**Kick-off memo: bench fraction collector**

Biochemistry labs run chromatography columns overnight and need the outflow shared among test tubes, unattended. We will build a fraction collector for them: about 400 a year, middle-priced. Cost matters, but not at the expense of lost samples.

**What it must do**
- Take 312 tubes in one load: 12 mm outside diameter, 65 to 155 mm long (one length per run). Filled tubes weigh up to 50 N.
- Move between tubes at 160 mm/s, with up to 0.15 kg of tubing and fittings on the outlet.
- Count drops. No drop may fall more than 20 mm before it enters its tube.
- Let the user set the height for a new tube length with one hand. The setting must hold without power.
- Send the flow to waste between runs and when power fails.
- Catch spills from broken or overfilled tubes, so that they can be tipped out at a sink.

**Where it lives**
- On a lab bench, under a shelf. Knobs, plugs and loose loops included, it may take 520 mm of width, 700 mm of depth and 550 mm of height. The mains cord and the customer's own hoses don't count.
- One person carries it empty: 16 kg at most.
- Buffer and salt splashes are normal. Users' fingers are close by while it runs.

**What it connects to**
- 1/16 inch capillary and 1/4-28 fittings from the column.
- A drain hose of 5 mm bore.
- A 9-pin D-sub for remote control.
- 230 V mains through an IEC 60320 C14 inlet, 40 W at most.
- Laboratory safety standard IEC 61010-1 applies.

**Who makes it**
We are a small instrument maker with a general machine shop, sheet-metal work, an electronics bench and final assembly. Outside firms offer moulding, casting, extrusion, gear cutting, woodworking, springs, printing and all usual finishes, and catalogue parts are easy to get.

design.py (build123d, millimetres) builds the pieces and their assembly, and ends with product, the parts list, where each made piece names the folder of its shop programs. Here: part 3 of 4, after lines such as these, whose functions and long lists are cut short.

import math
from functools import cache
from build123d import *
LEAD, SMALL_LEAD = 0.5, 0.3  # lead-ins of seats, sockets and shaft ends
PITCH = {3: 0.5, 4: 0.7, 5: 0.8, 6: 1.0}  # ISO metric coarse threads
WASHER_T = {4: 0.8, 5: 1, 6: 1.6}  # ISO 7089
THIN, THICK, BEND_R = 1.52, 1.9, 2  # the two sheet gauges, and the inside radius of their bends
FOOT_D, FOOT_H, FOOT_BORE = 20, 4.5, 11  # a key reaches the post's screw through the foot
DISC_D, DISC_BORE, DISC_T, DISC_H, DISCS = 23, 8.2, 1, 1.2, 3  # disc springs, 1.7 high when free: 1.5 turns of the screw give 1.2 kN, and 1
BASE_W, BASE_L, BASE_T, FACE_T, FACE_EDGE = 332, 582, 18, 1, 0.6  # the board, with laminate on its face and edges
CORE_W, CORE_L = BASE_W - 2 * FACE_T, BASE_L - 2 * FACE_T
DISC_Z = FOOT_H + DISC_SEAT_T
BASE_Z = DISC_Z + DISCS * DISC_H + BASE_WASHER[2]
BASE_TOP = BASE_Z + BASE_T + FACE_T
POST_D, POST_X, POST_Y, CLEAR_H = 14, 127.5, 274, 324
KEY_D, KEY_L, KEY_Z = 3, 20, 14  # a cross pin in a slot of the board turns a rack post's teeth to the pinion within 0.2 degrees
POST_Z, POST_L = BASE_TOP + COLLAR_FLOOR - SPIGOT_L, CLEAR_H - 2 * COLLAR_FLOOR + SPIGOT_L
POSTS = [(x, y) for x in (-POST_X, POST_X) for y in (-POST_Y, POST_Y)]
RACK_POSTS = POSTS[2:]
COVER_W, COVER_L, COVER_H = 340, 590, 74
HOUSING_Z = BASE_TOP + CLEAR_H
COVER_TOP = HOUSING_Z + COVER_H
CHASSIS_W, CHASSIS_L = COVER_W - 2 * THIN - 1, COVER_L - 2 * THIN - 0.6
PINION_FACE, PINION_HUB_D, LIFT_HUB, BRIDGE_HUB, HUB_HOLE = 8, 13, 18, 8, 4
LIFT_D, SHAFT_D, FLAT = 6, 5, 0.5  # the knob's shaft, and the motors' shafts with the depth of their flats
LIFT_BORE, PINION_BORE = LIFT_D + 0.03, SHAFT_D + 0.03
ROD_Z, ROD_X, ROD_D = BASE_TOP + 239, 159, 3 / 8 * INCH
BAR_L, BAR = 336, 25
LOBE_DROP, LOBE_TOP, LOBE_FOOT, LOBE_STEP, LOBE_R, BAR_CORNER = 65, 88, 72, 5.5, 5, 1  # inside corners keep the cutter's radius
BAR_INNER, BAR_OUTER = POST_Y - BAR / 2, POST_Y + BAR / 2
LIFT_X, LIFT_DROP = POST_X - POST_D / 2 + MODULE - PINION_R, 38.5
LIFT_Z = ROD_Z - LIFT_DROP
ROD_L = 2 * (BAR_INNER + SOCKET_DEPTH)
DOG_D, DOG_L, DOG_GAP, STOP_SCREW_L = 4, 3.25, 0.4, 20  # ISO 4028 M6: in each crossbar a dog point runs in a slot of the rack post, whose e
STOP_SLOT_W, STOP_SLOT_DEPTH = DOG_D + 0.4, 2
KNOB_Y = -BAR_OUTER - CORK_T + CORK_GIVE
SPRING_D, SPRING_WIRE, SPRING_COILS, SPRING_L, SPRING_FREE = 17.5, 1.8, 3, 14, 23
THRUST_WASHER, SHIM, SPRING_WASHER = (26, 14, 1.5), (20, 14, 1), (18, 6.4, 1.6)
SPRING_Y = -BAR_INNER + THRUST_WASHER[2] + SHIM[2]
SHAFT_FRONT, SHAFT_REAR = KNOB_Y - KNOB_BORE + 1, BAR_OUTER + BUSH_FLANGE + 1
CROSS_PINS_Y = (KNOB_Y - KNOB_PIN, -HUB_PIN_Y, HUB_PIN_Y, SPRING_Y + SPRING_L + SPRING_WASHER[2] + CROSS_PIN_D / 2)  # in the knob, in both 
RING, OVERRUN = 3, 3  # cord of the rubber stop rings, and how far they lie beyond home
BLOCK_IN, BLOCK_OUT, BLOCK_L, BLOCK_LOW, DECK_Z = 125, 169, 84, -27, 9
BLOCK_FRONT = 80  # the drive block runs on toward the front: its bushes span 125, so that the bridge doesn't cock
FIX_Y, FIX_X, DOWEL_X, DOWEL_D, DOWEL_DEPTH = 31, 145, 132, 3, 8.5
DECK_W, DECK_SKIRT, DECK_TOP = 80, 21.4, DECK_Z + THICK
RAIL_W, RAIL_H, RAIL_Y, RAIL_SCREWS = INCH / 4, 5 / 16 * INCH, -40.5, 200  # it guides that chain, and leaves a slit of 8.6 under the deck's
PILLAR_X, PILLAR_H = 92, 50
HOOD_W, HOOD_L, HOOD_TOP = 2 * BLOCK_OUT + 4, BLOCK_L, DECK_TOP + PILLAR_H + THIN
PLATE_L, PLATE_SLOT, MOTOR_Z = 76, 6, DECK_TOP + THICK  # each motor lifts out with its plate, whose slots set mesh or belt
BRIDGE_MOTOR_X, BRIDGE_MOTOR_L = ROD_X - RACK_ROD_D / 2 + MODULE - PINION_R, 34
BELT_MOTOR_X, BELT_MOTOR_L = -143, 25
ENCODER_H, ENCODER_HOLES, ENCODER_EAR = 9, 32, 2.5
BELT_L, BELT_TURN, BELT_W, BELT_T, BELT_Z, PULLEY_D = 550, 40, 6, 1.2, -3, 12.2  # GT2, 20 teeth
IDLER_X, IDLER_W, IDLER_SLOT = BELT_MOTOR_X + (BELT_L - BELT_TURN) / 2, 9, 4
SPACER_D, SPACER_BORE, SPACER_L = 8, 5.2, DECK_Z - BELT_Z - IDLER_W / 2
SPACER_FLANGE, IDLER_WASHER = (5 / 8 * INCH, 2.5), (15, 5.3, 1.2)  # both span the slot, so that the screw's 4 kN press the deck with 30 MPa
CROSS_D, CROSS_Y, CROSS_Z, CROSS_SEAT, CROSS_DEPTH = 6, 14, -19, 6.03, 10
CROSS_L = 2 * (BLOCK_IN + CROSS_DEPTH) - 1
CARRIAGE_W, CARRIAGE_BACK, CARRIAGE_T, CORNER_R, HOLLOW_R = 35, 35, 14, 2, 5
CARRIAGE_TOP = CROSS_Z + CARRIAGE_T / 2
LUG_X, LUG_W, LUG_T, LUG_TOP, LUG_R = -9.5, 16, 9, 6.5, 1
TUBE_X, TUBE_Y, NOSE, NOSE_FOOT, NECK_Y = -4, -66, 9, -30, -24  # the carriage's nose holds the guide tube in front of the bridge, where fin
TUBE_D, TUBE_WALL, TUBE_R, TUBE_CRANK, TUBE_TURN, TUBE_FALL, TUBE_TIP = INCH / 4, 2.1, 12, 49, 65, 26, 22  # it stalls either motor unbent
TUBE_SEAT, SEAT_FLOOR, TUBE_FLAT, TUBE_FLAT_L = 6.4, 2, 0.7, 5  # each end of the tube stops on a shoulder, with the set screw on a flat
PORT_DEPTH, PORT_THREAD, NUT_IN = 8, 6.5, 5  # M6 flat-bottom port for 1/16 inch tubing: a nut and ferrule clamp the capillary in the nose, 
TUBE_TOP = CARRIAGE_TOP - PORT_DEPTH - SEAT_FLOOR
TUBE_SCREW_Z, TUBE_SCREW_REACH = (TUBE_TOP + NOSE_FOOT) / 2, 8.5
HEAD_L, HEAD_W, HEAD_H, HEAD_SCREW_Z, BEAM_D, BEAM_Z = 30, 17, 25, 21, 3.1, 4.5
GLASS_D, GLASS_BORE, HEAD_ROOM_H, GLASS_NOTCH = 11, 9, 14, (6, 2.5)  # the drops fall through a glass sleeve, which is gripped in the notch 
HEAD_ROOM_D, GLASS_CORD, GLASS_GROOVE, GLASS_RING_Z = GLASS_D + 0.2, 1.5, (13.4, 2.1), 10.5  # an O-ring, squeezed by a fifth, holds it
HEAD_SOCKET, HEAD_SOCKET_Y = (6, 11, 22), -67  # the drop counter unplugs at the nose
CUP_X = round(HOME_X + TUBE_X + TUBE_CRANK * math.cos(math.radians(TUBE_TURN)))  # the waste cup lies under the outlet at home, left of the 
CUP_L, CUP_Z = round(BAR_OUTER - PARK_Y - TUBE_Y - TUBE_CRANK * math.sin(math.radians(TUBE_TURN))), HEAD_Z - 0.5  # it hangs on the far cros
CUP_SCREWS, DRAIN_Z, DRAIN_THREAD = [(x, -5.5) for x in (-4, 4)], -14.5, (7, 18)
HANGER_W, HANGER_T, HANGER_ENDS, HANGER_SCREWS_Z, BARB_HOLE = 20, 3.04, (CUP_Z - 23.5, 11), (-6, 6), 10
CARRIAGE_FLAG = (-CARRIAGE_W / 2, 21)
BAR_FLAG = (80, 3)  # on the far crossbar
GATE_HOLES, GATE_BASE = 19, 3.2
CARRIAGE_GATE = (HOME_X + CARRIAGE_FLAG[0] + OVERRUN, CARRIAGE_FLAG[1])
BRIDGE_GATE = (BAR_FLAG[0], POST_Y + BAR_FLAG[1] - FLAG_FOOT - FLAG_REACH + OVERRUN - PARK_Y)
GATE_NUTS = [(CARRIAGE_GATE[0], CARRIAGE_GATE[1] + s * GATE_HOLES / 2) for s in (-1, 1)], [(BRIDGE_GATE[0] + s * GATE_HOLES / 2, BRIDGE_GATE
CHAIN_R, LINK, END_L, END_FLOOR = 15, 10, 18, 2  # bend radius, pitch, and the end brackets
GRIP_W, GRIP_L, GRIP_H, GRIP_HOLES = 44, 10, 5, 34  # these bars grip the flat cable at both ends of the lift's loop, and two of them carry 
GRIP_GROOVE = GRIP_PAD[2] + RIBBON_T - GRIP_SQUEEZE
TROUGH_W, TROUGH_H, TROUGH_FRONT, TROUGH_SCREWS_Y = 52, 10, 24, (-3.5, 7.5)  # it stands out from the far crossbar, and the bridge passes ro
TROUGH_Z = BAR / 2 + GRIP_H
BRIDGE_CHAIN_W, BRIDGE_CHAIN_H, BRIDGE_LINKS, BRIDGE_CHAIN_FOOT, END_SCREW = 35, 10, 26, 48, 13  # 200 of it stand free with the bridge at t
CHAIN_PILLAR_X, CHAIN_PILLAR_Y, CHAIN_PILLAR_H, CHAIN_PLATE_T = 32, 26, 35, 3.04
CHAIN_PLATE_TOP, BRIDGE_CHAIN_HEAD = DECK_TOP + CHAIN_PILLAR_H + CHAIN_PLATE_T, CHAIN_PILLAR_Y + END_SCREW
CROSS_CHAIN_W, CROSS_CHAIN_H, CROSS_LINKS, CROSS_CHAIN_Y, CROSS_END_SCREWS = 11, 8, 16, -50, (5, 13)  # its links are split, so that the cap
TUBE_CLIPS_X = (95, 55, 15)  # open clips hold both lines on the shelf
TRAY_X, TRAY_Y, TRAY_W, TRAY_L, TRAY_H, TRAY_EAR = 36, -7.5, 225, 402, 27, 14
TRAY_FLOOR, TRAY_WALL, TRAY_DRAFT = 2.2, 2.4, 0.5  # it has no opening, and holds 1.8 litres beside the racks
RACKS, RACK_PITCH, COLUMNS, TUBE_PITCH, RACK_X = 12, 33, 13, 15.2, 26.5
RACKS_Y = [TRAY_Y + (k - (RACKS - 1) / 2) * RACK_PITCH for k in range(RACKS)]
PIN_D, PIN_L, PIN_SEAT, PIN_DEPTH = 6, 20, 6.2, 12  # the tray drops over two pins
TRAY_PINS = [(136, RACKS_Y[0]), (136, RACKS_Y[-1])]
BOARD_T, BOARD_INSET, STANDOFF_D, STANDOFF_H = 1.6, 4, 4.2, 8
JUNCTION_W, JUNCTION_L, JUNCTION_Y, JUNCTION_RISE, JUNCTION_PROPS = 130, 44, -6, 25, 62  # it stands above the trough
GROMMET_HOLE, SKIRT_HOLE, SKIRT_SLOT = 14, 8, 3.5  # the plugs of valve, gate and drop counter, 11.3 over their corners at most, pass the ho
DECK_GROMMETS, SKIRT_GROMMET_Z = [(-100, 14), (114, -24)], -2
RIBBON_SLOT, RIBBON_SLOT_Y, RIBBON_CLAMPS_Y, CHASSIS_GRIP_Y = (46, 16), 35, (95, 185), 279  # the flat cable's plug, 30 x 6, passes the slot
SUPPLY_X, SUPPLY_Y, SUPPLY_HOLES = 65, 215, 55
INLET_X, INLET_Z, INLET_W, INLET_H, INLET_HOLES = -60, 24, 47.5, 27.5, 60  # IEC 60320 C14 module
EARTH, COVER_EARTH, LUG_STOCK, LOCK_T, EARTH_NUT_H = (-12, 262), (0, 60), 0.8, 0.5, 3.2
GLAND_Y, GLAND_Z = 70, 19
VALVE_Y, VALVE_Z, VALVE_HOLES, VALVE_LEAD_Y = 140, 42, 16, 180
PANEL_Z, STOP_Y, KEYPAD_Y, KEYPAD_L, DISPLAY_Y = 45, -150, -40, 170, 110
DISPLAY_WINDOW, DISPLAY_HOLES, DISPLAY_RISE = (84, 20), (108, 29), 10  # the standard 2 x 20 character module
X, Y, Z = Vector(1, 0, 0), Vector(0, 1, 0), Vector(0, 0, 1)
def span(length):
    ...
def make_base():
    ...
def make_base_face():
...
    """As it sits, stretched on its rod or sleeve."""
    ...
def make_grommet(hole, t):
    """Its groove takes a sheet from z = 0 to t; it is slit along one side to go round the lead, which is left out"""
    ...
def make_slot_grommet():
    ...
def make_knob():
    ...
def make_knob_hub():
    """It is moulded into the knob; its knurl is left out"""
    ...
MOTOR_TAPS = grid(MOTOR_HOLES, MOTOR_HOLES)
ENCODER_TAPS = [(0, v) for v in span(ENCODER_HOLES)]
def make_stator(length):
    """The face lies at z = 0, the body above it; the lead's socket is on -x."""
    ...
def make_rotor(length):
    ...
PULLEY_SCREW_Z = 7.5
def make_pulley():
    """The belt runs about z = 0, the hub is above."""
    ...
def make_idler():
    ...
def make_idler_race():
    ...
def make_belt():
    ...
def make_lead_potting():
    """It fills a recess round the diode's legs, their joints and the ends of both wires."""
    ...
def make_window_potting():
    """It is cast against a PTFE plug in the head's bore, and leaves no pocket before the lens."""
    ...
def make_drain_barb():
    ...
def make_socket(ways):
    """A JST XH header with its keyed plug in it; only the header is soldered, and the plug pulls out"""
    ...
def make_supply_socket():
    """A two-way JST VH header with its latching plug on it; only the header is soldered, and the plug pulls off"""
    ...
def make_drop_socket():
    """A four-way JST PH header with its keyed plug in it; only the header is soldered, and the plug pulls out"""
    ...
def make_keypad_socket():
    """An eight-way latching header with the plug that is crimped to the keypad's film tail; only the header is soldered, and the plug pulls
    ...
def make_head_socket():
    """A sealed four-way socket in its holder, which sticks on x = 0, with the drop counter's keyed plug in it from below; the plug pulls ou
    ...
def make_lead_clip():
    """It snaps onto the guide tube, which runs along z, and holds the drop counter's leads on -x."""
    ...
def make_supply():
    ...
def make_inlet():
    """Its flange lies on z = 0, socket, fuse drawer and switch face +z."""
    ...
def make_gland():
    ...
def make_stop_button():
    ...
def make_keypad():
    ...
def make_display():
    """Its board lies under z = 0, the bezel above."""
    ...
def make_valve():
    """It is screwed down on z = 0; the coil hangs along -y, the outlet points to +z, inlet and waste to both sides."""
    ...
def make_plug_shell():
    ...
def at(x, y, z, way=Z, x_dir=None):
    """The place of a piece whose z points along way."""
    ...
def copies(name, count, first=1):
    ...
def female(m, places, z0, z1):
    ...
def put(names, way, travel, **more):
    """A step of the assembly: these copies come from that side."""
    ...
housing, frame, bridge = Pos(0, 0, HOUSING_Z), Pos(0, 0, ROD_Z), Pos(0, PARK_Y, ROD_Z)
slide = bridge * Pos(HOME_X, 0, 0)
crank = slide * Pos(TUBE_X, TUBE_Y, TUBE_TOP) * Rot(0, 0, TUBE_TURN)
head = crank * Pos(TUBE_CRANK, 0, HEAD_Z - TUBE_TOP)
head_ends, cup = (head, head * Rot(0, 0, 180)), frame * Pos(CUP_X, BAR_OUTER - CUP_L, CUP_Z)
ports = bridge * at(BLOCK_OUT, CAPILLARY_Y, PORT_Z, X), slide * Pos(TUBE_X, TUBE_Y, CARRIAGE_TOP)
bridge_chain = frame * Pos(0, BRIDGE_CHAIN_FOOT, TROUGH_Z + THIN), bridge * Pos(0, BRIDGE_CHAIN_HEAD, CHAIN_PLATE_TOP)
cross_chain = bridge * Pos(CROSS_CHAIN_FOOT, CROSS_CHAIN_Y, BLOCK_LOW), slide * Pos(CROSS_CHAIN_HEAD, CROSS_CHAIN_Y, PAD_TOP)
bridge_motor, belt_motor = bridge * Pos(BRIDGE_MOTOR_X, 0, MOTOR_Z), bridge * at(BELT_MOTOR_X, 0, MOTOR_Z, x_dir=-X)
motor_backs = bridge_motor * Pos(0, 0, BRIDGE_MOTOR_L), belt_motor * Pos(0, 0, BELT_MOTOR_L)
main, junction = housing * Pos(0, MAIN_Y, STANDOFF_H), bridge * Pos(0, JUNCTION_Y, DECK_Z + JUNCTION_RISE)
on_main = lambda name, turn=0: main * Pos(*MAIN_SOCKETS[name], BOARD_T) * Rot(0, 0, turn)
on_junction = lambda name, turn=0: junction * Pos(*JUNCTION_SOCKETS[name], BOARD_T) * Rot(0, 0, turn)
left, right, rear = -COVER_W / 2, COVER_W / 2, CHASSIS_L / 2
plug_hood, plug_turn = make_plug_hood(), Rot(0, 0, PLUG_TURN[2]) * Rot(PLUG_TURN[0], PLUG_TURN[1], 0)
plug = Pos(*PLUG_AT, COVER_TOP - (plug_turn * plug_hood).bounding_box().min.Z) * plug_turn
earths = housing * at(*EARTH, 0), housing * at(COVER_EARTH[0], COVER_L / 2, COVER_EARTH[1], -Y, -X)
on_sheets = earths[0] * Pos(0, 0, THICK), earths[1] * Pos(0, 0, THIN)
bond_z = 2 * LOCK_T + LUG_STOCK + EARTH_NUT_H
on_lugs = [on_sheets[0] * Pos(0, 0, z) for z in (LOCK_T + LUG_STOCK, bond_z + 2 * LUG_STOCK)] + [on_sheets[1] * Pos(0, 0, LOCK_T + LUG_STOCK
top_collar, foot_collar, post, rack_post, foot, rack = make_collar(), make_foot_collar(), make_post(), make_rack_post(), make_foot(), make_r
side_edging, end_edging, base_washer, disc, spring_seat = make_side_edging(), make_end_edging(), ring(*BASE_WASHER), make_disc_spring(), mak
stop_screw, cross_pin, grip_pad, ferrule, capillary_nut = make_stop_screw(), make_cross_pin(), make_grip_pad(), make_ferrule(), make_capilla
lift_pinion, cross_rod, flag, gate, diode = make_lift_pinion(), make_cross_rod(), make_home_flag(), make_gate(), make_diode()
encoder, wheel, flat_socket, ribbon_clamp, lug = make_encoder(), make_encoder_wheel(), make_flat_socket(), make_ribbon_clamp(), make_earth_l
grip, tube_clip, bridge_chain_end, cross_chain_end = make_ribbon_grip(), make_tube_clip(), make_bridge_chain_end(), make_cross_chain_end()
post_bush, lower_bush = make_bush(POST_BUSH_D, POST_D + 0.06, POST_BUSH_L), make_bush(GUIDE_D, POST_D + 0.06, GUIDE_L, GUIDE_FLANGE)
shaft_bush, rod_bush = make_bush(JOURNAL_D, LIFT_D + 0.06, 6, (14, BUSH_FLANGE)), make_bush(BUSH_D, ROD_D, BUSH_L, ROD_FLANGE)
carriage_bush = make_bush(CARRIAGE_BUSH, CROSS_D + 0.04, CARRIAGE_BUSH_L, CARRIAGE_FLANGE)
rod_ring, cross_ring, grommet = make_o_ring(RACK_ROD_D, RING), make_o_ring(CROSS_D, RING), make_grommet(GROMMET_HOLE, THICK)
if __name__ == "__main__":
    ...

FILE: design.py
    standoff, washer_5, washer_6 = ring(STANDOFF_D, 3, STANDOFF_H), ring(10, 5.3, WASHER_T[5]), ring(12, 6.4, WASHER_T[6])
    two_way, three_way, four_way, five_way = make_socket(2), make_socket(3), make_socket(4), make_socket(5)
    motor_plate, washer_4, earth_washer, display_standoff = make_motor_plate(), ring(9, 4.3, WASHER_T[4]), ring(8, 4.3, LOCK_T), ring(STANDOFF_D, 3, DISPLAY_RISE)
    lead_potting, window_potting, m3x10 = make_lead_potting(), make_window_potting(), make_screw("pan", 3, 10)
    tray_pin, post_key, dowel, earth_stud, pillar_stud = make_pin(PIN_D, PIN_L), make_pin(KEY_D, KEY_L), make_pin(DOWEL_D, 10), make_pin(4, 16), make_pin(3, 8)
    m3x6, m3x8, m3x12, set_3x4, set_3x6 = make_screw("pan", 3, 6), make_screw("pan", 3, 8), make_screw("button", 3, 12), make_screw("set", 3, 4), make_screw("set", 3, 6)
    bridge_standoff, clinch_3 = ring(STANDOFF_D, 3, JUNCTION_RISE), make_clinch_nut(3)
    on_flat, tube_flat, pad_z = SHAFT_D / 2 - FLAT, TUBE_D / 2 - TUBE_FLAT, GRIP_H - GRIP_GROOVE

    assembly = Compound(children=[
        Pos(0, 0, BASE_Z) * make_base(),  # Base-1
        Pos(0, 0, BASE_Z + BASE_T) * make_base_face(),  # Base face-1
        *[Rot(0, 0, turn) * Pos(0, CORE_W / 2, BASE_Z + BASE_T / 2) * side_edging for turn in (90, -90)],  # Side edging
        *[Rot(0, 0, turn) * Pos(0, CORE_L / 2, BASE_Z + BASE_T / 2) * end_edging for turn in (180, 0)],  # End edging
        *[at(x, y, BASE_Z, -Z) * base_washer for x, y in POSTS],  # Base washer
        *[at(x, y, DISC_Z + (k + k % 2) * DISC_H, -Z if k % 2 else Z) * disc for k in range(DISCS) for x, y in POSTS],  # Disc spring
        *[Pos(x, y, FOOT_H) * spring_seat for x, y in POSTS],  # Spring seat
        *[at(x, y, FOOT_H, -Z) * make_screw("button", 6, 16) for x, y in POSTS],  # Base screw
        *[Pos(x, y, FOOT_H) * foot for x, y in POSTS],  # Foot
        *[Pos(x, y, BASE_TOP) * foot_collar for x, y in POSTS],  # Foot collar
        *[at(x, y, HOUSING_Z, -Z) * top_collar for x, y in POSTS],  # Collar
        *[Pos(-POST_X, y, POST_Z) * post for y in (-POST_Y, POST_Y)],  # Post
        *[Pos(x, y, POST_Z) * rack_post for x, y in RACK_POSTS],  # Rack post
        *[at(x, y - KEY_L / 2, POST_Z + KEY_Z, Y) * post_key for x, y in RACK_POSTS],  # Post key
        *[Pos(x, y, BASE_TOP - PIN_DEPTH) * tray_pin for x, y in TRAY_PINS],  # Tray pin
        Pos(TRAY_X, TRAY_Y, BASE_TOP) * make_tray(),  # Tray-1
        *[Pos(RACK_X, y, BASE_TOP + TRAY_FLOOR) * rack for y in RACKS_Y],  # Rack

        housing * make_chassis(),  # Chassis-1
        *[housing * Pos(x, y, THICK) * washer_6 for x, y in POSTS],  # Post washer
        *[housing * Pos(x, y, THICK + WASHER_T[6]) * make_screw("cap", 6, 16) for x, y in POSTS],  # Post screw
        Pos(0, 0, COVER_TOP) * make_cover(),  # Cover-1
        *[housing * at(x, s * (rear - THICK), z, -Y * s) * make_clinch_nut(5) for s in (-1, 1) for x, z in COVER_SCREWS],  # Cover nut
        *[housing * at(x, s * COVER_L / 2, z, Y * s) * washer_5 for s in (-1, 1) for x, z in COVER_SCREWS],  # Cover washer
        *[housing * at(x, s * (COVER_L / 2 + WASHER_T[5]), z, Y * s) * make_screw("pan", 5, 8) for s in (-1, 1) for x, z in COVER_SCREWS],  # Cover screw
        *[housing * Pos(x, y) * standoff for x, y in MAIN_STANDOFFS],  # Main standoff
        main * make_main_board(),  # Main board-1
        *[main * Pos(x, y, BOARD_T) * m3x6 for x, y in MAIN_HOLES],  # Main board screw
        on_main("flat") * flat_socket,  # Flat socket-1
        on_main("supply") * make_supply_socket(),  # Supply socket-1
        on_main("valve") * two_way,  # Two-way socket-1
        on_main("stop") * three_way,  # Three-way socket-1
        on_main("display", 90) * four_way,  # Four-way socket-1
        on_main("remote", 90) * five_way,  # Five-way socket-1
        on_main("keypad", 90) * make_keypad_socket(),  # Eight-way socket-1
        *[housing * at(0, y, 0, -Z) * ribbon_clamp for y in RIBBON_CLAMPS_Y],  # Ribbon clamp
        housing * Pos(0, CHASSIS_GRIP_Y, -GRIP_H) * grip,  # Ribbon grip-1
        housing * Pos(0, CHASSIS_GRIP_Y, -GRIP_GROOVE) * grip_pad,  # Grip pad-1
        *[housing * Pos(x, y, THICK) * clinch_3 for x, y in CHASSIS_GRIP_SCREWS],  # Grip nut
        *[housing * at(x, y, -GRIP_H, -Z) * m3x12 for x, y in CHASSIS_GRIP_SCREWS],  # Grip screw
        housing * Pos(0, RIBBON_SLOT_Y) * make_slot_grommet(),  # Slot grommet-1
        housing * Pos(SUPPLY_X, SUPPLY_Y, THICK) * make_supply(),  # Supply-1
        *[housing * at(x, y, 0, -Z) * m3x6 for x, y in SUPPLY_SCREWS],  # Supply screw
        housing * at(INLET_X, rear, INLET_Z, Y) * make_inlet(),  # Mains inlet-1
        *[housing * at(x, rear - THICK, z, -Y) * clinch_3 for x, z in INLET_SCREWS],  # Inlet nut
        *[housing * at(x, rear + 3, z, Y) * m3x8 for x, z in INLET_SCREWS],  # Inlet screw
        *[place * earth_stud for place in earths],  # Earth stud
        *[on_sheets[0] * Pos(0, 0, z) * Rot(0, 0, turn) * lug for z, turn in ((LOCK_T, 180), (bond_z, -90), (bond_z + LUG_STOCK, 90))],  # Earth lug
        on_sheets[1] * Pos(0, 0, LOCK_T) * lug,  # Earth lug-4
        *[place * earth_washer for place in (*on_lugs, *on_sheets)],  # Earth washer
        *[place * Pos(0, 0, LOCK_T) * make_nut(4, 7, EARTH_NUT_H) for place in on_lugs],  # Earth nut
        housing * at(CHASSIS_W / 2, GLAND_Y, GLAND_Z, X) * make_gland(),  # Gland-1
        housing * at(CHASSIS_W / 2 - THICK, GLAND_Y, GLAND_Z, -X) * make_nut(12, 18, 6),  # Gland nut-1
        housing * at(left, STOP_Y, PANEL_Z, -X) * make_stop_button(),  # Stop button-1
        housing * at(left + THIN, STOP_Y, PANEL_Z, X) * make_nut(16, 19, 3),  # Stop button nut-1
        housing * at(left, KEYPAD_Y, PANEL_Z, -X) * make_keypad(),  # Keypad-1
        *[housing * at(left, y, z, X) * display_standoff for y, z in DISPLAY_STANDOFFS],  # Display standoff
        housing * at(left + DISPLAY_RISE, DISPLAY_Y, PANEL_Z, -X) * make_display(),  # Display-1
        *[housing * at(left + DISPLAY_RISE + BOARD_T, y, z, X) * make_screw("cap", 3, 6) for y, z in DISPLAY_STANDOFFS],  # Display screw
        housing * at(right, VALVE_Y, VALVE_Z, X) * make_valve(),  # Valve-1
        *[housing * at(right - THIN, y, z, -X) * m3x8 for y, z in VALVE_SCREWS],  # Valve screw
        housing * at(right, VALVE_LEAD_Y, VALVE_Z, -X) * make_grommet(GROMMET_HOLE, THIN),  # Cover grommet-1
        plug * plug_hood,  # Plug hood-1
        plug * make_plug_shell(),  # Plug shell-1

        frame * Pos(0, -POST_Y) * make_front_crossbar(),  # Front crossbar-1
        frame * Pos(0, POST_Y) * make_rear_crossbar(),  # Rear crossbar-1
        *[frame * Pos(x, y, BAR / 2 - LEAD) * post_bush for x, y in RACK_POSTS],  # Post bush
        *[frame * at(x, y, -BAR / 2 - LOBE_DROP, -Z) * lower_bush for x, y in RACK_POSTS],  # Lower post bush
        *[at(LIFT_X, s * BAR_OUTER, LIFT_Z, Y * s) * shaft_bush for s in (-1, 1)],  # Shaft bush
        at(-ROD_X, -ROD_L / 2, ROD_Z, Y) * make_guide_rod(),  # Guide rod-1
        at(ROD_X, -ROD_L / 2, ROD_Z, Y) * make_rack_rod(),  # Rack rod-1
        *[at(x, s * BAR_OUTER, ROD_Z, Y * s) * washer_5 for s in (-1, 1) for x in (-ROD_X, ROD_X)],  # Rod washer
        *[at(x, s * (BAR_OUTER + WASHER_T[5]), ROD_Z, Y * s) * make_screw("button", 5, 30) for s in (-1, 1) for x in (-ROD_X, ROD_X)],  # Rod screw
        *[at(x + POST_D / 2 - STOP_SLOT_DEPTH + DOG_GAP + STOP_SCREW_L, y, LIFT_Z, X) * stop_screw for x, y in RACK_POSTS],  # Stop screw
        cup * make_waste_cup(),  # Waste cup-1
        cup * at(0, CUP_L, DRAIN_Z, Y) * make_drain_barb(),  # Drain barb-1
        frame * at(CUP_X, BAR_OUTER + HANGER_T, 0, -Y) * make_cup_hanger(),  # Cup hanger-1
        *[cup * at(x, CUP_L + HANGER_T, z, Y) * m3x10 for x, z in CUP_SCREWS],  # Cup screw
        *[frame * at(CUP_X, BAR_OUTER + HANGER_T, z, Y) * m3x10 for z in HANGER_SCREWS_Z],  # Hanger screw
        *[at(ROD_X, s * (BAR_INNER - RING / 2), ROD_Z, Y) * rod_ring for s in (-1, 1)],  # Bridge stop ring
        frame * at(BAR_FLAG[0], POST_Y + BAR_FLAG[1], BAR / 2, x_dir=-Y) * flag,  # Home flag-1
        *[frame * Pos(x, POST_Y + y, BAR / 2 + THICK) * m3x8 for x, y in BAR_FLAG_SCREWS],  # Flag screw
        *[frame * Pos(0, POST_Y + y, BAR / 2) * grip for y in TROUGH_SCREWS_Y],  # Ribbon grip
        *[frame * Pos(0, POST_Y + y, BAR / 2 + pad_z) * grip_pad for y in TROUGH_SCREWS_Y],  # Grip pad

        frame * Pos(0, 0, TROUGH_Z) * make_trough(),  # Trough-1
        *[frame * Pos(x, POST_Y + y, TROUGH_Z + THIN) * m3x12 for x, y in TROUGH_SCREWS],  # Trough screw
        *[frame * at(x, y, TROUGH_Z, -Z) * clinch_3 for x, y in TROUGH_NUTS],  # Trough nut
        *[frame * at(0, y, TROUGH_Z, -Z) * ribbon_clamp for y in RIBBON_CLAMPS_Y],  # Ribbon clamp
        *[end * bridge_chain_end for end in bridge_chain],  # Bridge chain end
        *[end * Pos(x, -END_SCREW, END_FLOOR) * m3x6 for end in bridge_chain for x in span(GRIP_HOLES)],  # Bridge chain screw
        at(LIFT_X, -BAR_OUTER, LIFT_Z, -Y) * make_friction_washer(),  # Friction washer-1
        at(LIFT_X, SHAFT_FRONT, LIFT_Z, Y) * make_lift_shaft(),  # Lift shaft-1
        *[at(LIFT_X, s * POST_Y, LIFT_Z, Y * s) * lift_pinion for s in (-1, 1)],  # Lift pinion
        at(LIFT_X, KNOB_Y, LIFT_Z, -Y) * make_knob(),  # Knob-1
        at(LIFT_X, KNOB_Y, LIFT_Z, -Y) * make_knob_hub(),  # Knob hub-1
        *[at(LIFT_X, y, LIFT_Z, X) * cross_pin for y in CROSS_PINS_Y],  # Cross pin
        at(LIFT_X, -BAR_INNER, LIFT_Z, Y) * ring(*THRUST_WASHER),  # Thrust washer-1
        at(LIFT_X, SPRING_Y, LIFT_Z, -Y) * ring(*SHIM),  # Spring shim-1
        at(LIFT_X, SPRING_Y, LIFT_Z, Y) * make_brake_spring(),  # Brake spring-1
        at(LIFT_X, SPRING_Y + SPRING_L, LIFT_Z, Y) * ring(*SPRING_WASHER),  # Spring washer-1

        bridge * Pos(0, 0, DECK_TOP) * make_deck(),  # Deck-1
        bridge * Pos(ROD_X, 0) * make_drive_block(),  # Drive block-1
        bridge * at(-ROD_X, 0, 0, x_dir=-X) * make_fork_block(),  # Fork block-1
        *[bridge * at(ROD_X, y, 0, way) * rod_bush for y, way in ((-BLOCK_FRONT, -Y), (BLOCK_L / 2, Y))],  # Rod bush
        *[place * ferrule for place in ports],  # Ferrule
        *[place * capillary_nut for place in ports],  # Capillary nut
        *[bridge * Pos(x, y, DECK_Z - DOWEL_DEPTH) * dowel for x, y in DECK_DOWELS],  # Block dowel
        *[motor * Pos(0, 0, -THICK) * motor_plate for motor in (bridge_motor, belt_motor)],  # Motor plate
        *[bridge * Pos(x, y, MOTOR_Z) * washer_4 for x, y in BLOCK_SCREWS],  # Block washer
        *[bridge * Pos(x, y, MOTOR_Z + WASHER_T[4]) * make_screw("cap", 4, 16) for x, y in BLOCK_SCREWS],  # Block screw
        bridge * Pos(0, 0, BLOCK_LOW - THIN) * make_belt_guard(),  # Belt guard-1
        *[bridge * at(x, y, BLOCK_LOW - THIN, -Z) * m3x8 for x, y in BLOCK_SCREWS],  # Guard screw
        *[bridge * at(x, y, BLOCK_LOW - THIN, -Z) * clinch_3 for x, y in SHELF_NUTS],  # Shelf nut
        bridge * Pos(0, RAIL_Y, BLOCK_LOW) * make_chain_rail(),  # Chain rail-1
        *[bridge * at(x, y, BLOCK_LOW - THIN, -Z) * m3x8 for x, y in RAIL_HOLES],  # Rail screw
        *[end * cross_chain_end for end in cross_chain],  # Cross chain end
        *[end * Pos(x, 0, END_FLOOR + LEAD) * make_screw("sunk", 3, 8) for end in cross_chain for x in CROSS_END_SCREWS],  # Cross chain screw
        *[bridge * Pos(x, CROSS_CHAIN_Y, BLOCK_LOW) * tube_clip for x in TUBE_CLIPS_X],  # Tube clip
        *[bridge * at(-CROSS_L / 2, y, CROSS_Z, X) * cross_rod for y in (-CROSS_Y, CROSS_Y)],  # Cross rod
        *[bridge * Pos(CROSS_SCREW_X, y, CROSS_Z + CROSS_D / 2 + 6) * set_3x6 for y in (-CROSS_Y, CROSS_Y)],  # Cross rod screw
        *[bridge * at(s * (BLOCK_IN - RING / 2), -CROSS_Y, CROSS_Z, X) * cross_ring for s in (-1, 1)],  # Carriage stop ring
        bridge_motor * make_stator(BRIDGE_MOTOR_L),  # Bridge stator-1
        bridge_motor * make_rotor(BRIDGE_MOTOR_L),  # Bridge rotor-1
        belt_motor * make_stator(BELT_MOTOR_L),  # Belt stator-1
        belt_motor * make_rotor(BELT_MOTOR_L),  # Belt rotor-1
        *[bridge * at(x, y, DECK_TOP, -Z) * m3x6 for x, y in MOTOR_SCREWS],  # Motor screw
        *[back * encoder for back in motor_backs],  # Encoder
        *[back * wheel for back in motor_backs],  # Encoder wheel
        *[back * Pos(x, y, ENCODER_EAR) * m3x6 for back in motor_backs for x, y in ENCODER_TAPS],  # Encoder screw
        bridge * Pos(BRIDGE_MOTOR_X, 0) * make_bridge_pinion(),  # Bridge pinion-1
        bridge * at(BRIDGE_MOTOR_X - on_flat - 4, 0, HUB_HOLE - PINION_FACE / 2 - BRIDGE_HUB, -X) * set_3x4,  # Pinion screw-1
        bridge * at(BELT_MOTOR_X, 0, BELT_Z, x_dir=-X) * make_pulley(),  # Pulley-1
        bridge * at(BELT_MOTOR_X + on_flat + 4, 0, BELT_Z + PULLEY_SCREW_Z, X) * set_3x4,  # Pulley screw-1
        bridge * Pos(IDLER_X, 0, BELT_Z) * make_idler(),  # Idler-1
        bridge * Pos(IDLER_X, 0, BELT_Z) * make_idler_race(),  # Idler race-1
        bridge * Pos(IDLER_X, 0, DECK_Z - SPACER_L) * make_idler_spacer(),  # Idler spacer-1
        bridge * at(IDLER_X, 0, BELT_Z - IDLER_W / 2, -Z) * make_screw("button", 5, 30),  # Idler screw-1
        bridge * Pos(IDLER_X, 0, DECK_TOP) * ring(*IDLER_WASHER),  # Idler washer-1
        bridge * Pos(IDLER_X, 0, DECK_TOP + IDLER_WASHER[2]) * make_lock_nut(),  # Idler nut-1
        bridge * Pos((BELT_MOTOR_X + IDLER_X) / 2, 0, BELT_Z) * make_belt(),  # Belt-1
        bridge * at(*CARRIAGE_GATE, DECK_Z, -Z, Y) * gate,  # Home gate-1
        bridge * at(*BRIDGE_GATE, DECK_TOP) * gate,  # Home gate-2
        *[bridge * at(x, y, z, way) * clinch_3 for nuts, z, way in zip(GATE_NUTS, (DECK_TOP, DECK_Z), (Z, -Z)) for x, y in nuts],  # Gate nut
        *[bridge * at(x, y, z, way) * m3x8 for nuts, z, way in zip(GATE_NUTS, (DECK_Z - GATE_BASE, DECK_TOP + GATE_BASE), (-Z, Z)) for x, y in nuts],  # Gate screw
        *[bridge * Pos(x, y, DECK_Z) * bridge_standoff for x, y in JUNCTION_STANDOFFS],  # Bridge standoff
        junction * make_bridge_board(),  # Bridge board-1
        *[junction * Pos(x, y, BOARD_T) * make_screw("cap", 3, 6) for x, y in JUNCTION_HOLES],  # Bridge board screw
        on_junction("flat") * flat_socket,  # Flat socket-2
        *[on_junction(name, 90) * three_way for name in ("carriage gate", "bridge gate")],  # Three-way socket
        *[on_junction(name, 90) * four_way for name in ("belt motor", "bridge motor")],  # Four-way socket
        *[on_junction(name, 90) * five_way for name in ("belt encoder", "bridge encoder")],  # Five-way socket
        on_junction("drop") * make_drop_socket(),  # Drop socket-1
        *[bridge * Pos(x, y, DECK_Z) * grommet for x, y in DECK_GROMMETS],  # Grommet
        bridge * at(DECK_GROMMETS[1][0], -DECK_W / 2, SKIRT_GROMMET_Z, Y) * make_grommet(SKIRT_HOLE, THICK),  # Skirt grommet-1
        *[bridge * Pos(x, y, DECK_Z) * pillar_stud for x, y in PILLARS + CHAIN_PILLARS],  # Pillar stud
        *[bridge * Pos(x, y, DECK_TOP) * make_nut(3, 5.5, PILLAR_H) for x, y in PILLARS],  # Pillar
        *[bridge * Pos(x, y, DECK_TOP) * make_nut(3, 5.5, CHAIN_PILLAR_H) for x, y in CHAIN_PILLARS],  # Chain pillar
        bridge * Pos(0, CHAIN_PILLAR_Y, DECK_TOP + CHAIN_PILLAR_H) * make_chain_plate(),  # Chain plate-1
        *[bridge * Pos(x, y, CHAIN_PLATE_TOP) * m3x8 for x, y in CHAIN_PILLARS],  # Chain plate screw
        bridge * Pos(0, 0, HOOD_TOP) * make_hood(),  # Hood-1
        *[bridge * Pos(x, y, HOOD_TOP) * make_screw("button", 3, 6) for x, y in PILLARS],  # Hood screw

        slide * make_carriage(),  # Carriage-1
        *[slide * at(s * CARRIAGE_W / 2, y, CROSS_Z, X * s) * carriage_bush for s, y in ((1, -CROSS_Y), (-1, CROSS_Y), (-1, -CROSS_Y))],  # Carriage bush
        slide * at(LUG_X, LUG_Y - BELT_T, BELT_Z, -Y) * make_belt_clamp(),  # Belt clamp-1
        *[slide * at(x, LUG_Y - BELT_T - THICK, z, -Y) * make_screw("pan", 3, 12) for x, z in CLAMP_HOLES],  # Clamp screw
        slide * Pos(*CARRIAGE_FLAG, CARRIAGE_TOP) * flag,  # Home flag-2
        *[slide * Pos(x, y, CARRIAGE_TOP + THICK) * m3x8 for x, y in CARRIAGE_FLAG_SCREWS],  # Flag screw
        slide * Pos(TUBE_X - NOSE, HEAD_SOCKET_Y, CARRIAGE_TOP - CARRIAGE_T) * make_head_socket(),  # Head socket-1
        crank * make_guide_tube(),  # Guide tube-1
        crank * at(0, -tube_flat - 6, TUBE_SCREW_Z - TUBE_TOP, -Y) * make_screw("set", 4, 6),  # Tube screw-1
        crank * at(TUBE_CRANK / 2, 0, -TUBE_FALL, X, Z) * make_lead_clip(),  # Lead clip-1
        head * make_drop_head(),  # Drop head-1
        head * at(0, -tube_flat - 6, HEAD_SCREW_Z, -Y) * set_3x6,  # Head screw-1
        head * Pos(0, 0, GLASS_RING_Z) * make_o_ring(GLASS_D, GLASS_CORD),  # Sleeve ring-1
        head * ring(GLASS_D, GLASS_BORE, HEAD_ROOM_H),  # Glass sleeve-1
        head_ends[0] * diode,  # Drop lamp-1
        head_ends[1] * diode,  # Drop sensor-1
        *[end * lead_potting for end in head_ends],  # Lead potting
        *[end * window_potting for end in head_ends],  # Window potting
    ])

    GREY, STEEL, BLACK, WHITE = "#5a595d paint", "stainless steel", "black plastic", "white plastic"
    made = lambda name, material, finish, **more: {name: {"folder": name.lower().replace(" ", "_"), "material": material, "finish": finish, **more}}
    standard = lambda size, *names, finish=STEEL: {name: {"bought": size, "finish": finish} for name in names}
    unit = lambda name, bought, material, finish, grams, **more: {name: {"bought": bought, "material": material, "finish": finish, "grams": grams, **more}}
    radial = lambda m, z, r0, r1: [{"male": False, "d": m, "pitch": PITCH[m], "from": [-r1, 0, z], "to": [-r0, 0, z]}]
    male = lambda m, z0, z1: [{"male": True, "d": m, "pitch": PITCH[m], "from": [0, 0, z0], "to": [0, 0, z1]}]
    motor_threads = lambda length: female(3, MOTOR_TAPS, 0, 5.5) + female(3, ENCODER_TAPS, length, length - 5)
    pillar_threads = lambda length: female(3, [(0, 0)], 0, 10) + female(3, [(0, 0)], length, length - 10)
    BRIDGE_MOTOR, BELT_MOTOR = "stepper motor NEMA 17 x 34, 1.8 deg, 0.26 N m, 0.8 A, double shaft", "stepper motor NEMA 17 x 25, 1.8 deg, 0.15 N m, 0.7 A, double shaft"
    ENCODER, IDLER, PLUG = "optical kit encoder, 400 lines, 5 V", "GT2 idler, 20 teeth, with ball bearing, bore 5", "D-sub 9 plug with side-entry hood"
    KNOB = "fluted phenolic knob 58 with brass hub, bore 6, cross hole 2"

    pieces = {
        **made("Base", "plywood", "#f1f1ee paint"), **made("Base face", "phenolic laminate", "#f1f1ee plastic"), **made("Spring seat", "stainless steel 303", STEEL),
        **made("Side edging", "phenolic laminate", "#f1f1ee plastic"), **made("End edging", "phenolic laminate", "#f1f1ee plastic"),
        **made("Collar", "stainless steel 303", STEEL), **made("Foot collar", "stainless steel 303", STEEL), **made("Post", "stainless steel 303", STEEL),
        **made("Rack post", "stainless steel 303", STEEL), **made("Waste cup", "PVC", BLACK), **made("Cup hanger", "aluminium 5052-H32", "aluminium"),
        **made("Tray", "PP", BLACK), **made("Rack", "PP", "#e3d6bc plastic"),
        **made("Chassis", "aluminium 5052-H32", "aluminium"), **made("Cover", "aluminium 5052-H32", GREY),
        **made("Front crossbar", "aluminium 6061-T6", GREY), **made("Rear crossbar", "aluminium 6061-T6", GREY),
        **made("Guide rod", "stainless steel 304", STEEL), **made("Rack rod", "stainless steel 304", STEEL), **made("Lift shaft", "stainless steel 304", STEEL),
        **made("Lift pinion", "brass C360", "brass"), **made("Bridge pinion", "brass C360", "brass"),
        **made("Friction washer", "cork", "cork"), **made("Brake spring", "stainless steel 304", STEEL),
        **made("Deck", "aluminium 5052-H32", "aluminium"), **made("Hood", "aluminium 5052-H32", GREY), **made("Belt guard", "aluminium 5052-H32", "aluminium"),
        **made("Drive block", "aluminium 6061-T6", "aluminium"), **made("Fork block", "acetal (POM)", BLACK), **made("Carriage", "aluminium 6061-T6", "aluminium"),
        **made("Motor plate", "aluminium 5052-H32", "aluminium"), **made("Chain plate", "aluminium 5052-H32", "aluminium"),
        **made("Trough", "aluminium 5052-H32", "aluminium"), **made("Ribbon grip", "aluminium 6061-T6", "aluminium"), **made("Chain rail", "aluminium 6061-T6", "aluminium"),
        **made("Cross rod", "stainless steel 303", STEEL), **made("Idler spacer", "brass C360", "brass"),
        **made("Belt clamp", "aluminium 5052-H32", "aluminium"), **made("Home flag", "aluminium 5052-H32", "aluminium"),
        **made("Guide tube", "stainless steel 316", STEEL), **made("Drop head", "PVC", BLACK),
        **made("Main board", "FR4", "green plastic"), **made("Bridge board", "FR4", "green plastic"),

        **standard("ISO7380 M6x16", "Base screw"), **standard("ISO4762 M6x16", "Post screw"), **standard("ISO7089 M6", "Post washer"),
        **standard("ISO7045 M5x8", "Cover screw"), **standard("CLINCH M5", "Cover nut"), **standard("CLINCH M3", "Inlet nut", "Gate nut", "Grip nut", "Trough nut", "Shelf nut"),
        **standard("ISO7380 M5x30", "Rod screw", "Idler screw"), **standard("ISO4762 M4x16", "Block screw"), **standard("ISO7089 M4", "Block washer"),
        **standard("ISO7045 M3x6", "Main board screw", "Supply screw", "Motor screw", "Encoder screw", "Bridge chain screw"), **standard("ISO4762 M3x6", "Display screw", "Bridge board screw"), **standard("ISO7380 M3x6", "Hood screw"),
        **standard("ISO7045 M3x8", "Inlet screw", "Flag screw", "Gate screw", "Guard screw", "Valve screw", "Chain plate screw", "Rail screw"), **standard("ISO7045 M3x12", "Clamp screw"),
        **standard("ISO7380 M3x12", "Grip screw", "Trough screw"), **standard("ISO10642 M3x8", "Cross chain screw"), **standard("ISO7045 M3x10", "Cup screw", "Hanger screw"),
        **standard("ISO4026 M3x4", "Pinion screw", "Pulley screw"), **standard("ISO4026 M3x6", "Cross rod screw", "Head screw"), **standard("ISO4026 M4x6", "Tube screw"),
        **standard("ISO7089 M5", "Cover washer", "Rod washer"), **standard("ISO7040 M5", "Idler nut"), **standard("ISO4032 M4", "Earth nut"),
        **standard("STANDOFF M3x8", "Main standoff"), **standard("STANDOFF M3x25", "Bridge standoff"), **standard("STANDOFF M3x10", "Display standoff"), **standard("STUD M4x16", "Earth stud"), **standard("STUD M3x8", "Pillar stud"),
        **standard("ISO2338 6x20", "Tray pin"), **standard("ISO2338 3x20", "Post key"), **standard("ISO2338 3x10", "Block dowel"),
        **standard("ORING 9x3", "Bridge stop ring", finish="black rubber"), **standard("ORING 5.5x3", "Carriage stop ring", finish="black rubber"), **standard("ORING 11x1.5", "Sleeve ring", finish="black rubber"),

        **unit("Foot", "self-adhesive rubber ring foot 20 x 11 x 4.5", "rubber EPDM", "grey rubber", 1),
        **unit("Base washer", "fender washer 8.4 x 30 x 1.5", "stainless steel 304", STEEL, 7.7), **unit("Disc spring", "disc spring DIN 2093, 23 x 8.2 x 1, free height 1.7", "spring steel", "zinc steel", 2.8),
        **unit("Stop screw", "set screw with dog point ISO 4028 M6 x 20", "stainless steel 304", STEEL, 3.2, threads=male(6, 0, DOG_L - STOP_SCREW_L)),
        **unit("Cross pin", "slotted spring pin ISO 8752, 2 x 12", "stainless spring steel 301", STEEL, 0.2),
        **unit("Thrust washer", "PTFE-faced bronze thrust washer 14 x 26 x 1.5", "phosphor bronze", "bronze", 4.5), **unit("Spring shim", "shim ring DIN 988, 14 x 20 x 1", "stainless steel 304", STEEL, 1.3),
        **unit("Spring washer", "large washer ISO 7093, 6.4 x 18 x 1.6", "stainless steel 304", STEEL, 2.8), **unit("Idler washer", "large washer DIN 9021, 5.3 x 15 x 1.2", "stainless steel 304", STEEL, 1.5),
        **unit("Post bush", "sintered bronze bush 14 x 18 x 14", "sintered bronze", "bronze", 9),
        **unit("Lower post bush", "flanged wrapped solid bronze bush 14 x 16 x 17, flange 22 x 1", "phosphor bronze", "bronze", 8.5),
        **unit("Shaft bush", "flanged sintered bronze bush 6 x 10 x 6, flange 14 x 2", "sintered bronze", "bronze", 3),
        **unit("Rod bush", "flanged sintered bronze bush 3/8 x 1/2 x 1/2 inch, flange 11/16 x 1/16", "sintered bronze", "bronze", 6),
        **unit("Carriage bush", "flanged sintered bronze bush 6 x 9 x 10, flange 12 x 1.5", "sintered bronze", "bronze", 2.8),
        **unit("Knob", KNOB, "bakelite", BLACK, 72), **unit("Knob hub", KNOB, "brass C360", "brass", 14),
        **unit("Bridge stator", BRIDGE_MOTOR, "steel", "blackened steel", 175, threads=motor_threads(BRIDGE_MOTOR_L)), **unit("Bridge rotor", BRIDGE_MOTOR, "steel", STEEL, 50),
        **unit("Belt stator", BELT_MOTOR, "steel", "blackened steel", 120, threads=motor_threads(BELT_MOTOR_L)), **unit("Belt rotor", BELT_MOTOR, "steel", STEEL, 30),
        **unit("Encoder", ENCODER, "PC", BLACK, 6), **unit("Encoder wheel", ENCODER, "PC", "aluminium", 1),
        **unit("Pulley", "GT2 pulley, 20 teeth, bore 5", "aluminium 6061-T6", "aluminium", 6, threads=radial(3, PULLEY_SCREW_Z, PINION_BORE / 2, 8)),
        **unit("Idler", IDLER, "aluminium 6061-T6", "aluminium", 3), **unit("Idler race", IDLER, "steel", STEEL, 2),
        **unit("Belt", "GT2 toothed belt 550 x 6, endless", "rubber CR", "black rubber", 5),
        **unit("Home gate", "slotted optical switch with leads, 5 V", "PC", BLACK, 2),
        **unit("Drop lamp", "infrared LED 3 mm, 940 nm, 1.2 V 17 mA 0.02 W", "PC", "clear", 0.2), **unit("Drop sensor", "phototransistor 3 mm", "PC", BLACK, 0.2),
        **unit("Pillar", "hexagon spacer M3 x 50, tapped at both ends", "brass C360", "nickel", 9, threads=pillar_threads(PILLAR_H)),
        **unit("Chain pillar", "hexagon spacer M3 x 35, tapped at both ends", "brass C360", "nickel", 6.5, threads=pillar_threads(CHAIN_PILLAR_H)),
        **unit("Bridge chain end", "energy chain 35 x 10 with snap-open crossbars, bend radius 15, 26 links of 10, with two end brackets", "PA6-GF30", BLACK, 18),
        **unit("Cross chain end", "split energy chain 11 x 8, bend radius 15, 16 links of 10, with two end brackets", "PA6-GF30", BLACK, 4),
        **unit("Supply", "enclosed power supply 100-240 V to 24 V 50 W, with terminal cover", "aluminium 5052-H32", "aluminium", 230, threads=female(3, [(x, 0) for x in span(SUPPLY_HOLES)], 0, 5.5)),
        **unit("Mains inlet", "IEC 60320 C14 inlet module with two-pole switch and fuse T1A, 250 V", "PA6 V0", BLACK, 35),
        **unit("Earth lug", "ring terminal M4, 1.5 mm2", "copper", "tin", 1),
        **unit("Gland", "cable gland M12 x 1.5 for 3.5 to 7 mm", "PA6", "grey plastic", 4, threads=[{"male": True, "d": 12, "pitch": 1.5, "from": [0, 0, 0], "to": [0, 0, -8]}]),
        **standard("ISO4035 M12x1.5", "Gland nut"),
        **unit("Stop button", "latching stop button 16 mm with a flat head, normally closed, 24 V 3 A", "PC", "red plastic", 12, threads=[{"male": True, "d": 16, "pitch": 1, "from": [0, 0, 0], "to": [0, 0, -14]}]),
        **unit("Stop button nut", "panel nut M16 x 1", "brass C360", "nickel", 3, threads=[{"male": False, "d": 16, "pitch": 1, "from": [0, 0, 0], "to": [0, 0, 3]}]),
        **unit("Keypad", "self-adhesive membrane keypad, 16 keys, film tail with crimped plug", "PET", "#d8d8d4 plastic", 10),
        **unit("Display", "LCD module 2 x 20 characters, I2C, 5 V", "FR4", "#6f7f55 plastic", 45),
        **unit("Valve", "three-way PTFE solenoid valve 24 V 2.6 W, 1/4-28 ports with fittings", "PTFE", WHITE, 60, threads=female(3, [(x, 0) for x in span(VALVE_HOLES)], 0, 8)),
        **unit("Flat socket", "20-way box header with keyed IDC plug", "PBT-GF30 V0", "grey plastic", 5),
        **{k: v for word, ways in (("Two", 2), ("Three", 3), ("Four", 4), ("Five", 5)) for k, v in unit(f"{word}-way socket", f"JST XH {ways}-way header with keyed plug, 3 A", "PA6 V0", WHITE, 0.3 * ways).items()},
        **unit("Supply socket", "JST VH 2-way header with latching plug, 10 A", "PA6 V0", WHITE, 1.2), **unit("Drop socket", "JST PH 4-way header with keyed plug, 2 A", "PA6 V0", WHITE, 0.5),
        **unit("Eight-way socket", "8-way latching header, pitch 2.54, with keyed crimp plug for a film tail", "PBT-GF30 V0", BLACK, 2.4),
        **unit("Grip pad", "self-adhesive rubber pad 26 x 6 x 2, 40 Shore A", "rubber EPDM", "black rubber", 0.4),
        **unit("Ribbon clamp", "self-adhesive sprung flat cable clamp 26", "PA6", WHITE, 1.5), **unit("Tube clip", "self-adhesive open twin clip for 1.6 and 2.4 mm", "PA6", WHITE, 0.3),
        **unit("Lead clip", "snap-on cable clip for 1/4 inch tube", "PA6", BLACK, 0.3),
        **unit("Head socket", "sealed 4-way wire-to-wire socket in a self-adhesive holder, with keyed plug, 1 A", "PBT-GF30 V0", BLACK, 1.5),
        **unit("Grommet", "slit rubber grommet 8.4 x 14, panel 1.9", "rubber EPDM", "black rubber", 0.7), **unit("Cover grommet", "slit rubber grommet 8.4 x 14, panel 1.5", "rubber EPDM", "black rubber", 0.6),
        **unit("Skirt grommet", "slit rubber grommet 4.8 x 8, panel 1.9", "rubber EPDM", "black rubber", 0.3),
        **unit("Slot grommet", "oblong rubber grommet 46 x 16, panel 1.9", "rubber EPDM", "black rubber", 1.2),
        **unit("Capillary nut", "finger-tight flat-bottom nut M6 for 1/16 inch tubing", "acetal (POM)", BLACK, 0.8, threads=male(6, 1.5, -NUT_IN)),
        **unit("Ferrule", "swaged flat-bottom ETFE ferrule with lock ring for 1/16 inch tubing", "PTFE", WHITE, 0.1), **unit("Drain barb", "hose barb M6 for 5 mm bore, with seal", "PP", WHITE, 0.5, threads=male(6, 0, -5)),
        **unit("Glass sleeve", "borosilicate glass tube 11 x 1, 14 long, ends fire-polished", "glass", "clear", 1),
        **unit("Lead potting", "black epoxy potting compound", "resin", BLACK, 0.7), **unit("Window potting", "clear optical epoxy", "resin", "clear", 0.01),
        **unit("Earth washer", "serrated lock washer DIN 6798 A 4.3", "stainless steel 304", STEEL, 0.1),
        **unit("Plug hood", PLUG, "ABS", BLACK, 12), **unit("Plug shell", PLUG, "steel", "nickel", 4),
    }

    pottings = [*copies("Window potting", 2), *copies("Lead potting", 2)]
    main_sockets = ["Flat socket-1", "Supply socket-1", "Two-way socket-1", "Three-way socket-1", "Four-way socket-1", "Five-way socket-1", "Eight-way socket-1"]
    bridge_sockets = ["Flat socket-2", *copies("Three-way socket", 2, 2), *copies("Four-way socket", 2, 2), *copies("Five-way socket", 2, 2), "Drop socket-1"]
    bodies = {
        "stand": ["Base-1"],
        "frame": ["Front crossbar-1", "Rear crossbar-1", *copies("Post bush", 2), *copies("Lower post bush", 2), *copies("Shaft bush", 2), "Guide rod-1", "Rack rod-1", *copies("Rod screw", 4),
                  *copies("Bridge stop ring", 2), "Home flag-1", *copies("Flag screw", 2), "Friction washer-1", *copies("Ribbon grip", 2, 2), "Trough-1", *copies("Trough screw", 4),
                  *copies("Trough nut", 2), *copies("Ribbon clamp", 2, 3), "Bridge chain end-1", *copies("Bridge chain screw", 2), *copies("Grip pad", 2, 2), *copies("Rod washer", 4),
                  *copies("Stop screw", 2), "Thrust washer-1", "Waste cup-1", "Drain barb-1", "Cup hanger-1", *copies("Cup screw", 2), *copies("Hanger screw", 2)],
        "knob": ["Lift shaft-1", *copies("Lift pinion", 2), "Knob-1", "Knob hub-1", *copies("Cross pin", 4), "Spring shim-1", "Brake spring-1", "Spring washer-1"],
        "bridge": ["Deck-1", "Drive block-1", "Fork block-1", *copies("Rod bush", 2), *copies("Block dowel", 4), *copies("Block screw", 4), *copies("Cross rod", 2),
                   *copies("Cross rod screw", 2), *copies("Carriage stop ring", 2), "Bridge stator-1", "Belt stator-1", *copies("Motor screw", 8), *copies("Encoder", 2),
                   *copies("Encoder screw", 4), "Idler race-1", "Idler spacer-1", "Idler screw-1", "Idler washer-1", "Idler nut-1", "Belt-1", *copies("Home gate", 2),
                   *copies("Gate nut", 4), *copies("Gate screw", 4), *copies("Bridge standoff", 6), "Bridge board-1", *copies("Bridge board screw", 6), *bridge_sockets,
                   *copies("Grommet", 2), "Skirt grommet-1", *copies("Pillar stud", 4), *copies("Pillar", 2), "Hood-1", *copies("Hood screw", 2),
                   *copies("Chain pillar", 2), "Chain plate-1", *copies("Chain plate screw", 2), "Bridge chain end-2", *copies("Bridge chain screw", 2, 3),
                   "Belt guard-1", *copies("Guard screw", 4), *copies("Shelf nut", 2), "Cross chain end-1", *copies("Cross chain screw", 2), *copies("Tube clip", 3), "Ferrule-1", "Capillary nut-1",
                   "Chain rail-1", *copies("Rail screw", 2), *copies("Motor plate", 2), *copies("Block washer", 4)],
        "bridge rotor": ["Bridge rotor-1", "Encoder wheel-1", "Bridge pinion-1", "Pinion screw-1"],
        "belt rotor": ["Belt rotor-1", "Encoder wheel-2", "Pulley-1", "Pulley screw-1"],
        "idler": ["Idler-1"],
        "carriage": ["Carriage-1", *copies("Carriage bush", 3), "Belt clamp-1", *copies("Clamp screw", 2), "Home flag-2", *copies("Flag screw", 2, 3), "Guide tube-1",
                     "Tube screw-1", "Head screw-1", "Lead clip-1", "Head socket-1", "Drop head-1", "Drop lamp-1", "Drop sensor-1", "Cross chain end-2", *copies("Cross chain screw", 2, 3),
                     "Ferrule-2", "Capillary nut-2", "Sleeve ring-1", "Glass sleeve-1", *pottings],
    }

    joined = lambda how, host, *names: [[name, host, how] for name in names]
    joins = [
        *joined("glue", "Base-1", "Base face-1", *copies("Side edging", 2), *copies("End edging", 2), *copies("Tray pin", 2)), *[[f"Foot-{k}", f"Spring seat-{k}", "glue"] for k in range(1, 5)],
        *[[f"Post key-{k}", f"Rack post-{k}", "press"] for k in (1, 2)], *joined("press", "Lift shaft-1", *copies("Cross pin", 4)),
        *[[f"Cross pin-{k}", hub, "press"] for k, hub in enumerate(("Knob hub-1", *copies("Lift pinion", 2)), 1)],
        *[[f"Grip pad-{k}", f"Ribbon grip-{k}", "glue"] for k in (1, 2, 3)],
        *joined("rests", "Base face-1", "Tray-1"), *joined("rests", "Tray-1", *copies("Rack", RACKS)),
        *joined("press", "Chassis-1", *copies("Cover nut", 4), *copies("Main standoff", 6), *copies("Inlet nut", 2), *copies("Grip nut", 2), "Earth stud-1"),
        *joined("glue", "Chassis-1", *copies("Ribbon clamp", 2)), *joined("snap", "Chassis-1", "Slot grommet-1"),
        *joined("press", "Cover-1", *copies("Display standoff", 4), "Earth stud-2"), *joined("glue", "Cover-1", "Keypad-1"), *joined("snap", "Cover-1", "Cover grommet-1"),
        *joined("solder", "Main board-1", *main_sockets), *joined("solder", "Bridge board-1", *bridge_sockets),
        *joined("press", "Front crossbar-1", "Post bush-1", "Lower post bush-1", "Shaft bush-1"), *joined("press", "Rear crossbar-1", "Post bush-2", "Lower post bush-2", "Shaft bush-2"),
        *joined("press", "Trough-1", *copies("Trough nut", 2)), *joined("glue", "Trough-1", *copies("Ribbon clamp", 2, 3)),
        *joined("glue", "Front crossbar-1", "Friction washer-1", "Thrust washer-1"), *joined("press", "Rack rod-1", *copies("Bridge stop ring", 2)),
        *joined("press", "Deck-1", *copies("Gate nut", 4), *copies("Bridge standoff", 6), *copies("Pillar stud", 4)), *joined("snap", "Deck-1", *copies("Grommet", 2), "Skirt grommet-1"),
        *joined("press", "Belt guard-1", *copies("Shelf nut", 2)), *joined("glue", "Belt guard-1", *copies("Tube clip", 3)),
        *joined("press", "Drive block-1", *copies("Rod bush", 2), *copies("Block dowel", 2, 3)), *joined("press", "Fork block-1", *copies("Block dowel", 2)),
        *joined("press", "Cross rod-1", *copies("Carriage stop ring", 2)), *joined("press", "Carriage-1", *copies("Carriage bush", 3)),
        *joined("press", "Bridge rotor-1", "Encoder wheel-1"), *joined("press", "Belt rotor-1", "Encoder wheel-2"), *joined("glue", "Drop head-1", "Drop lamp-1", "Drop sensor-1", *pottings),
        *joined("press", "Sleeve ring-1", "Glass sleeve-1"), *joined("snap", "Guide tube-1", "Lead clip-1"), *joined("glue", "Carriage-1", "Head socket-1"),
    ]

    drive = lambda name, k, *wheel_steps: {"group": f"{name.lower()} drive", "steps": [
        put(f"Motor plate-{k}", Z, 10), put([f"{name} stator-1", f"{name} rotor-1"], Z, 30), put(copies("Motor screw", 4, 4 * k - 3), -Z, 12),
        put([f"Encoder-{k}", f"Encoder wheel-{k}"], Z, 12), put(copies("Encoder screw", 2, 2 * k - 1), Z, 12), *wheel_steps]}
    keyed_post = lambda k: {"group": f"rack post {k}", "steps": [put(f"Rack post-{k}", Z, 10), put(f"Foot collar-{k + 2}", -Z, 25), put(f"Post key-{k}", -Y, 25)]}
    clear_of_hub = {name: [0, SPRING_L, 0] for name in ("Brake spring-1", "Spring washer-1")}
    # The post screws are tightened last, with the frame at the top, so that the posts take the frame's spacing in their clearance holes
    order = [
        put("Base-1", Z, 30), put("Side edging-1", -X, 10), put("Side edging-2", X, 10), put("End edging-1", -Y, 10), put("End edging-2", Y, 10),
        put("Base face-1", Z, 10), put(copies("Tray pin", 2), Z, 20), put(copies("Foot collar", 2), Z, 10), put(copies("Post", 2), Z, 30),
        keyed_post(1), put("@rack post 1", Z, 30), keyed_post(2), put("@rack post 2", Z, 30),

        put(copies("Base washer", 4), -Z, 10), *[put(copies("Disc spring", 4, 4 * k + 1), -Z, 10) for k in reversed(range(DISCS))], put(copies("Spring seat", 4), -Z, 10),
        put(copies("Base screw", 4), -Z, 20), put(copies("Foot", 4), -Z, 10),
        {"group": "frame", "steps": [
            {"group": "bridge", "steps": [
                put("Deck-1", Z, 10), put([*copies("Bridge standoff", 6), *copies("Pillar stud", 4), *copies("Gate nut", 2, 3)], -Z, 30), put(copies("Gate nut", 2), Z, 10),
                put(copies("Grommet", 2), Z, 10), put("Skirt grommet-1", -Y, 10),
                put("Home gate-1", -Z, 35), put(copies("Gate screw", 2), -Z, 12), put("Home gate-2", Z, 10), put(copies("Gate screw", 2, 3), Z, 12),
                {"group": "idler", "steps": [put("Idler screw-1", -Z, 10), put(["Idler-1", "Idler race-1"], Z, 35), put("Idler spacer-1", Z, 25)]},
                put("@idler", -Z, 40), put("Idler washer-1", Z, 15), put("Idler nut-1", Z, 15),
                {"group": "slide", "steps": [
                    put("Carriage-1", Z, 10), put(copies("Carriage bush", 2, 2), -X, 30), put("Carriage bush-1", X, 15),
                    put("Head socket-1", -X, 10), put("Home flag-2", Z, 10), put(copies("Flag screw", 2, 3), Z, 12), put(copies("Cross rod", 2), X, 70),
                    put("Carriage stop ring-1", -X, 20), put("Carriage stop ring-2", X, 20), put("Drive block-1", X, 15), put("Fork block-1", -X, 15),
                    put(copies("Cross rod screw", 2), Z, 12), put("Rod bush-1", -Y, 15), put("Rod bush-2", Y, 15),
                    put(copies("Block dowel", 4), Z, 12), put("Rack rod-1", -Y, 140)]},
                put("@slide", -Z, 45),
                drive("Bridge", 1, put("Bridge pinion-1", -Z, 25), put("Pinion screw-1", -X, 8)), put("@bridge drive", Z, 30),
                drive("Belt", 2, put("Pulley-1", -Z, 25), put("Pulley screw-1", X, 8)), put("@belt drive", Z, 30),
                {"put": ["Belt-1"], "in_place": "wound"},  # the endless belt is looped over idler and pulley as the motor goes down
                put(copies("Block washer", 4), Z, 10), put(copies("Block screw", 4), Z, 20),
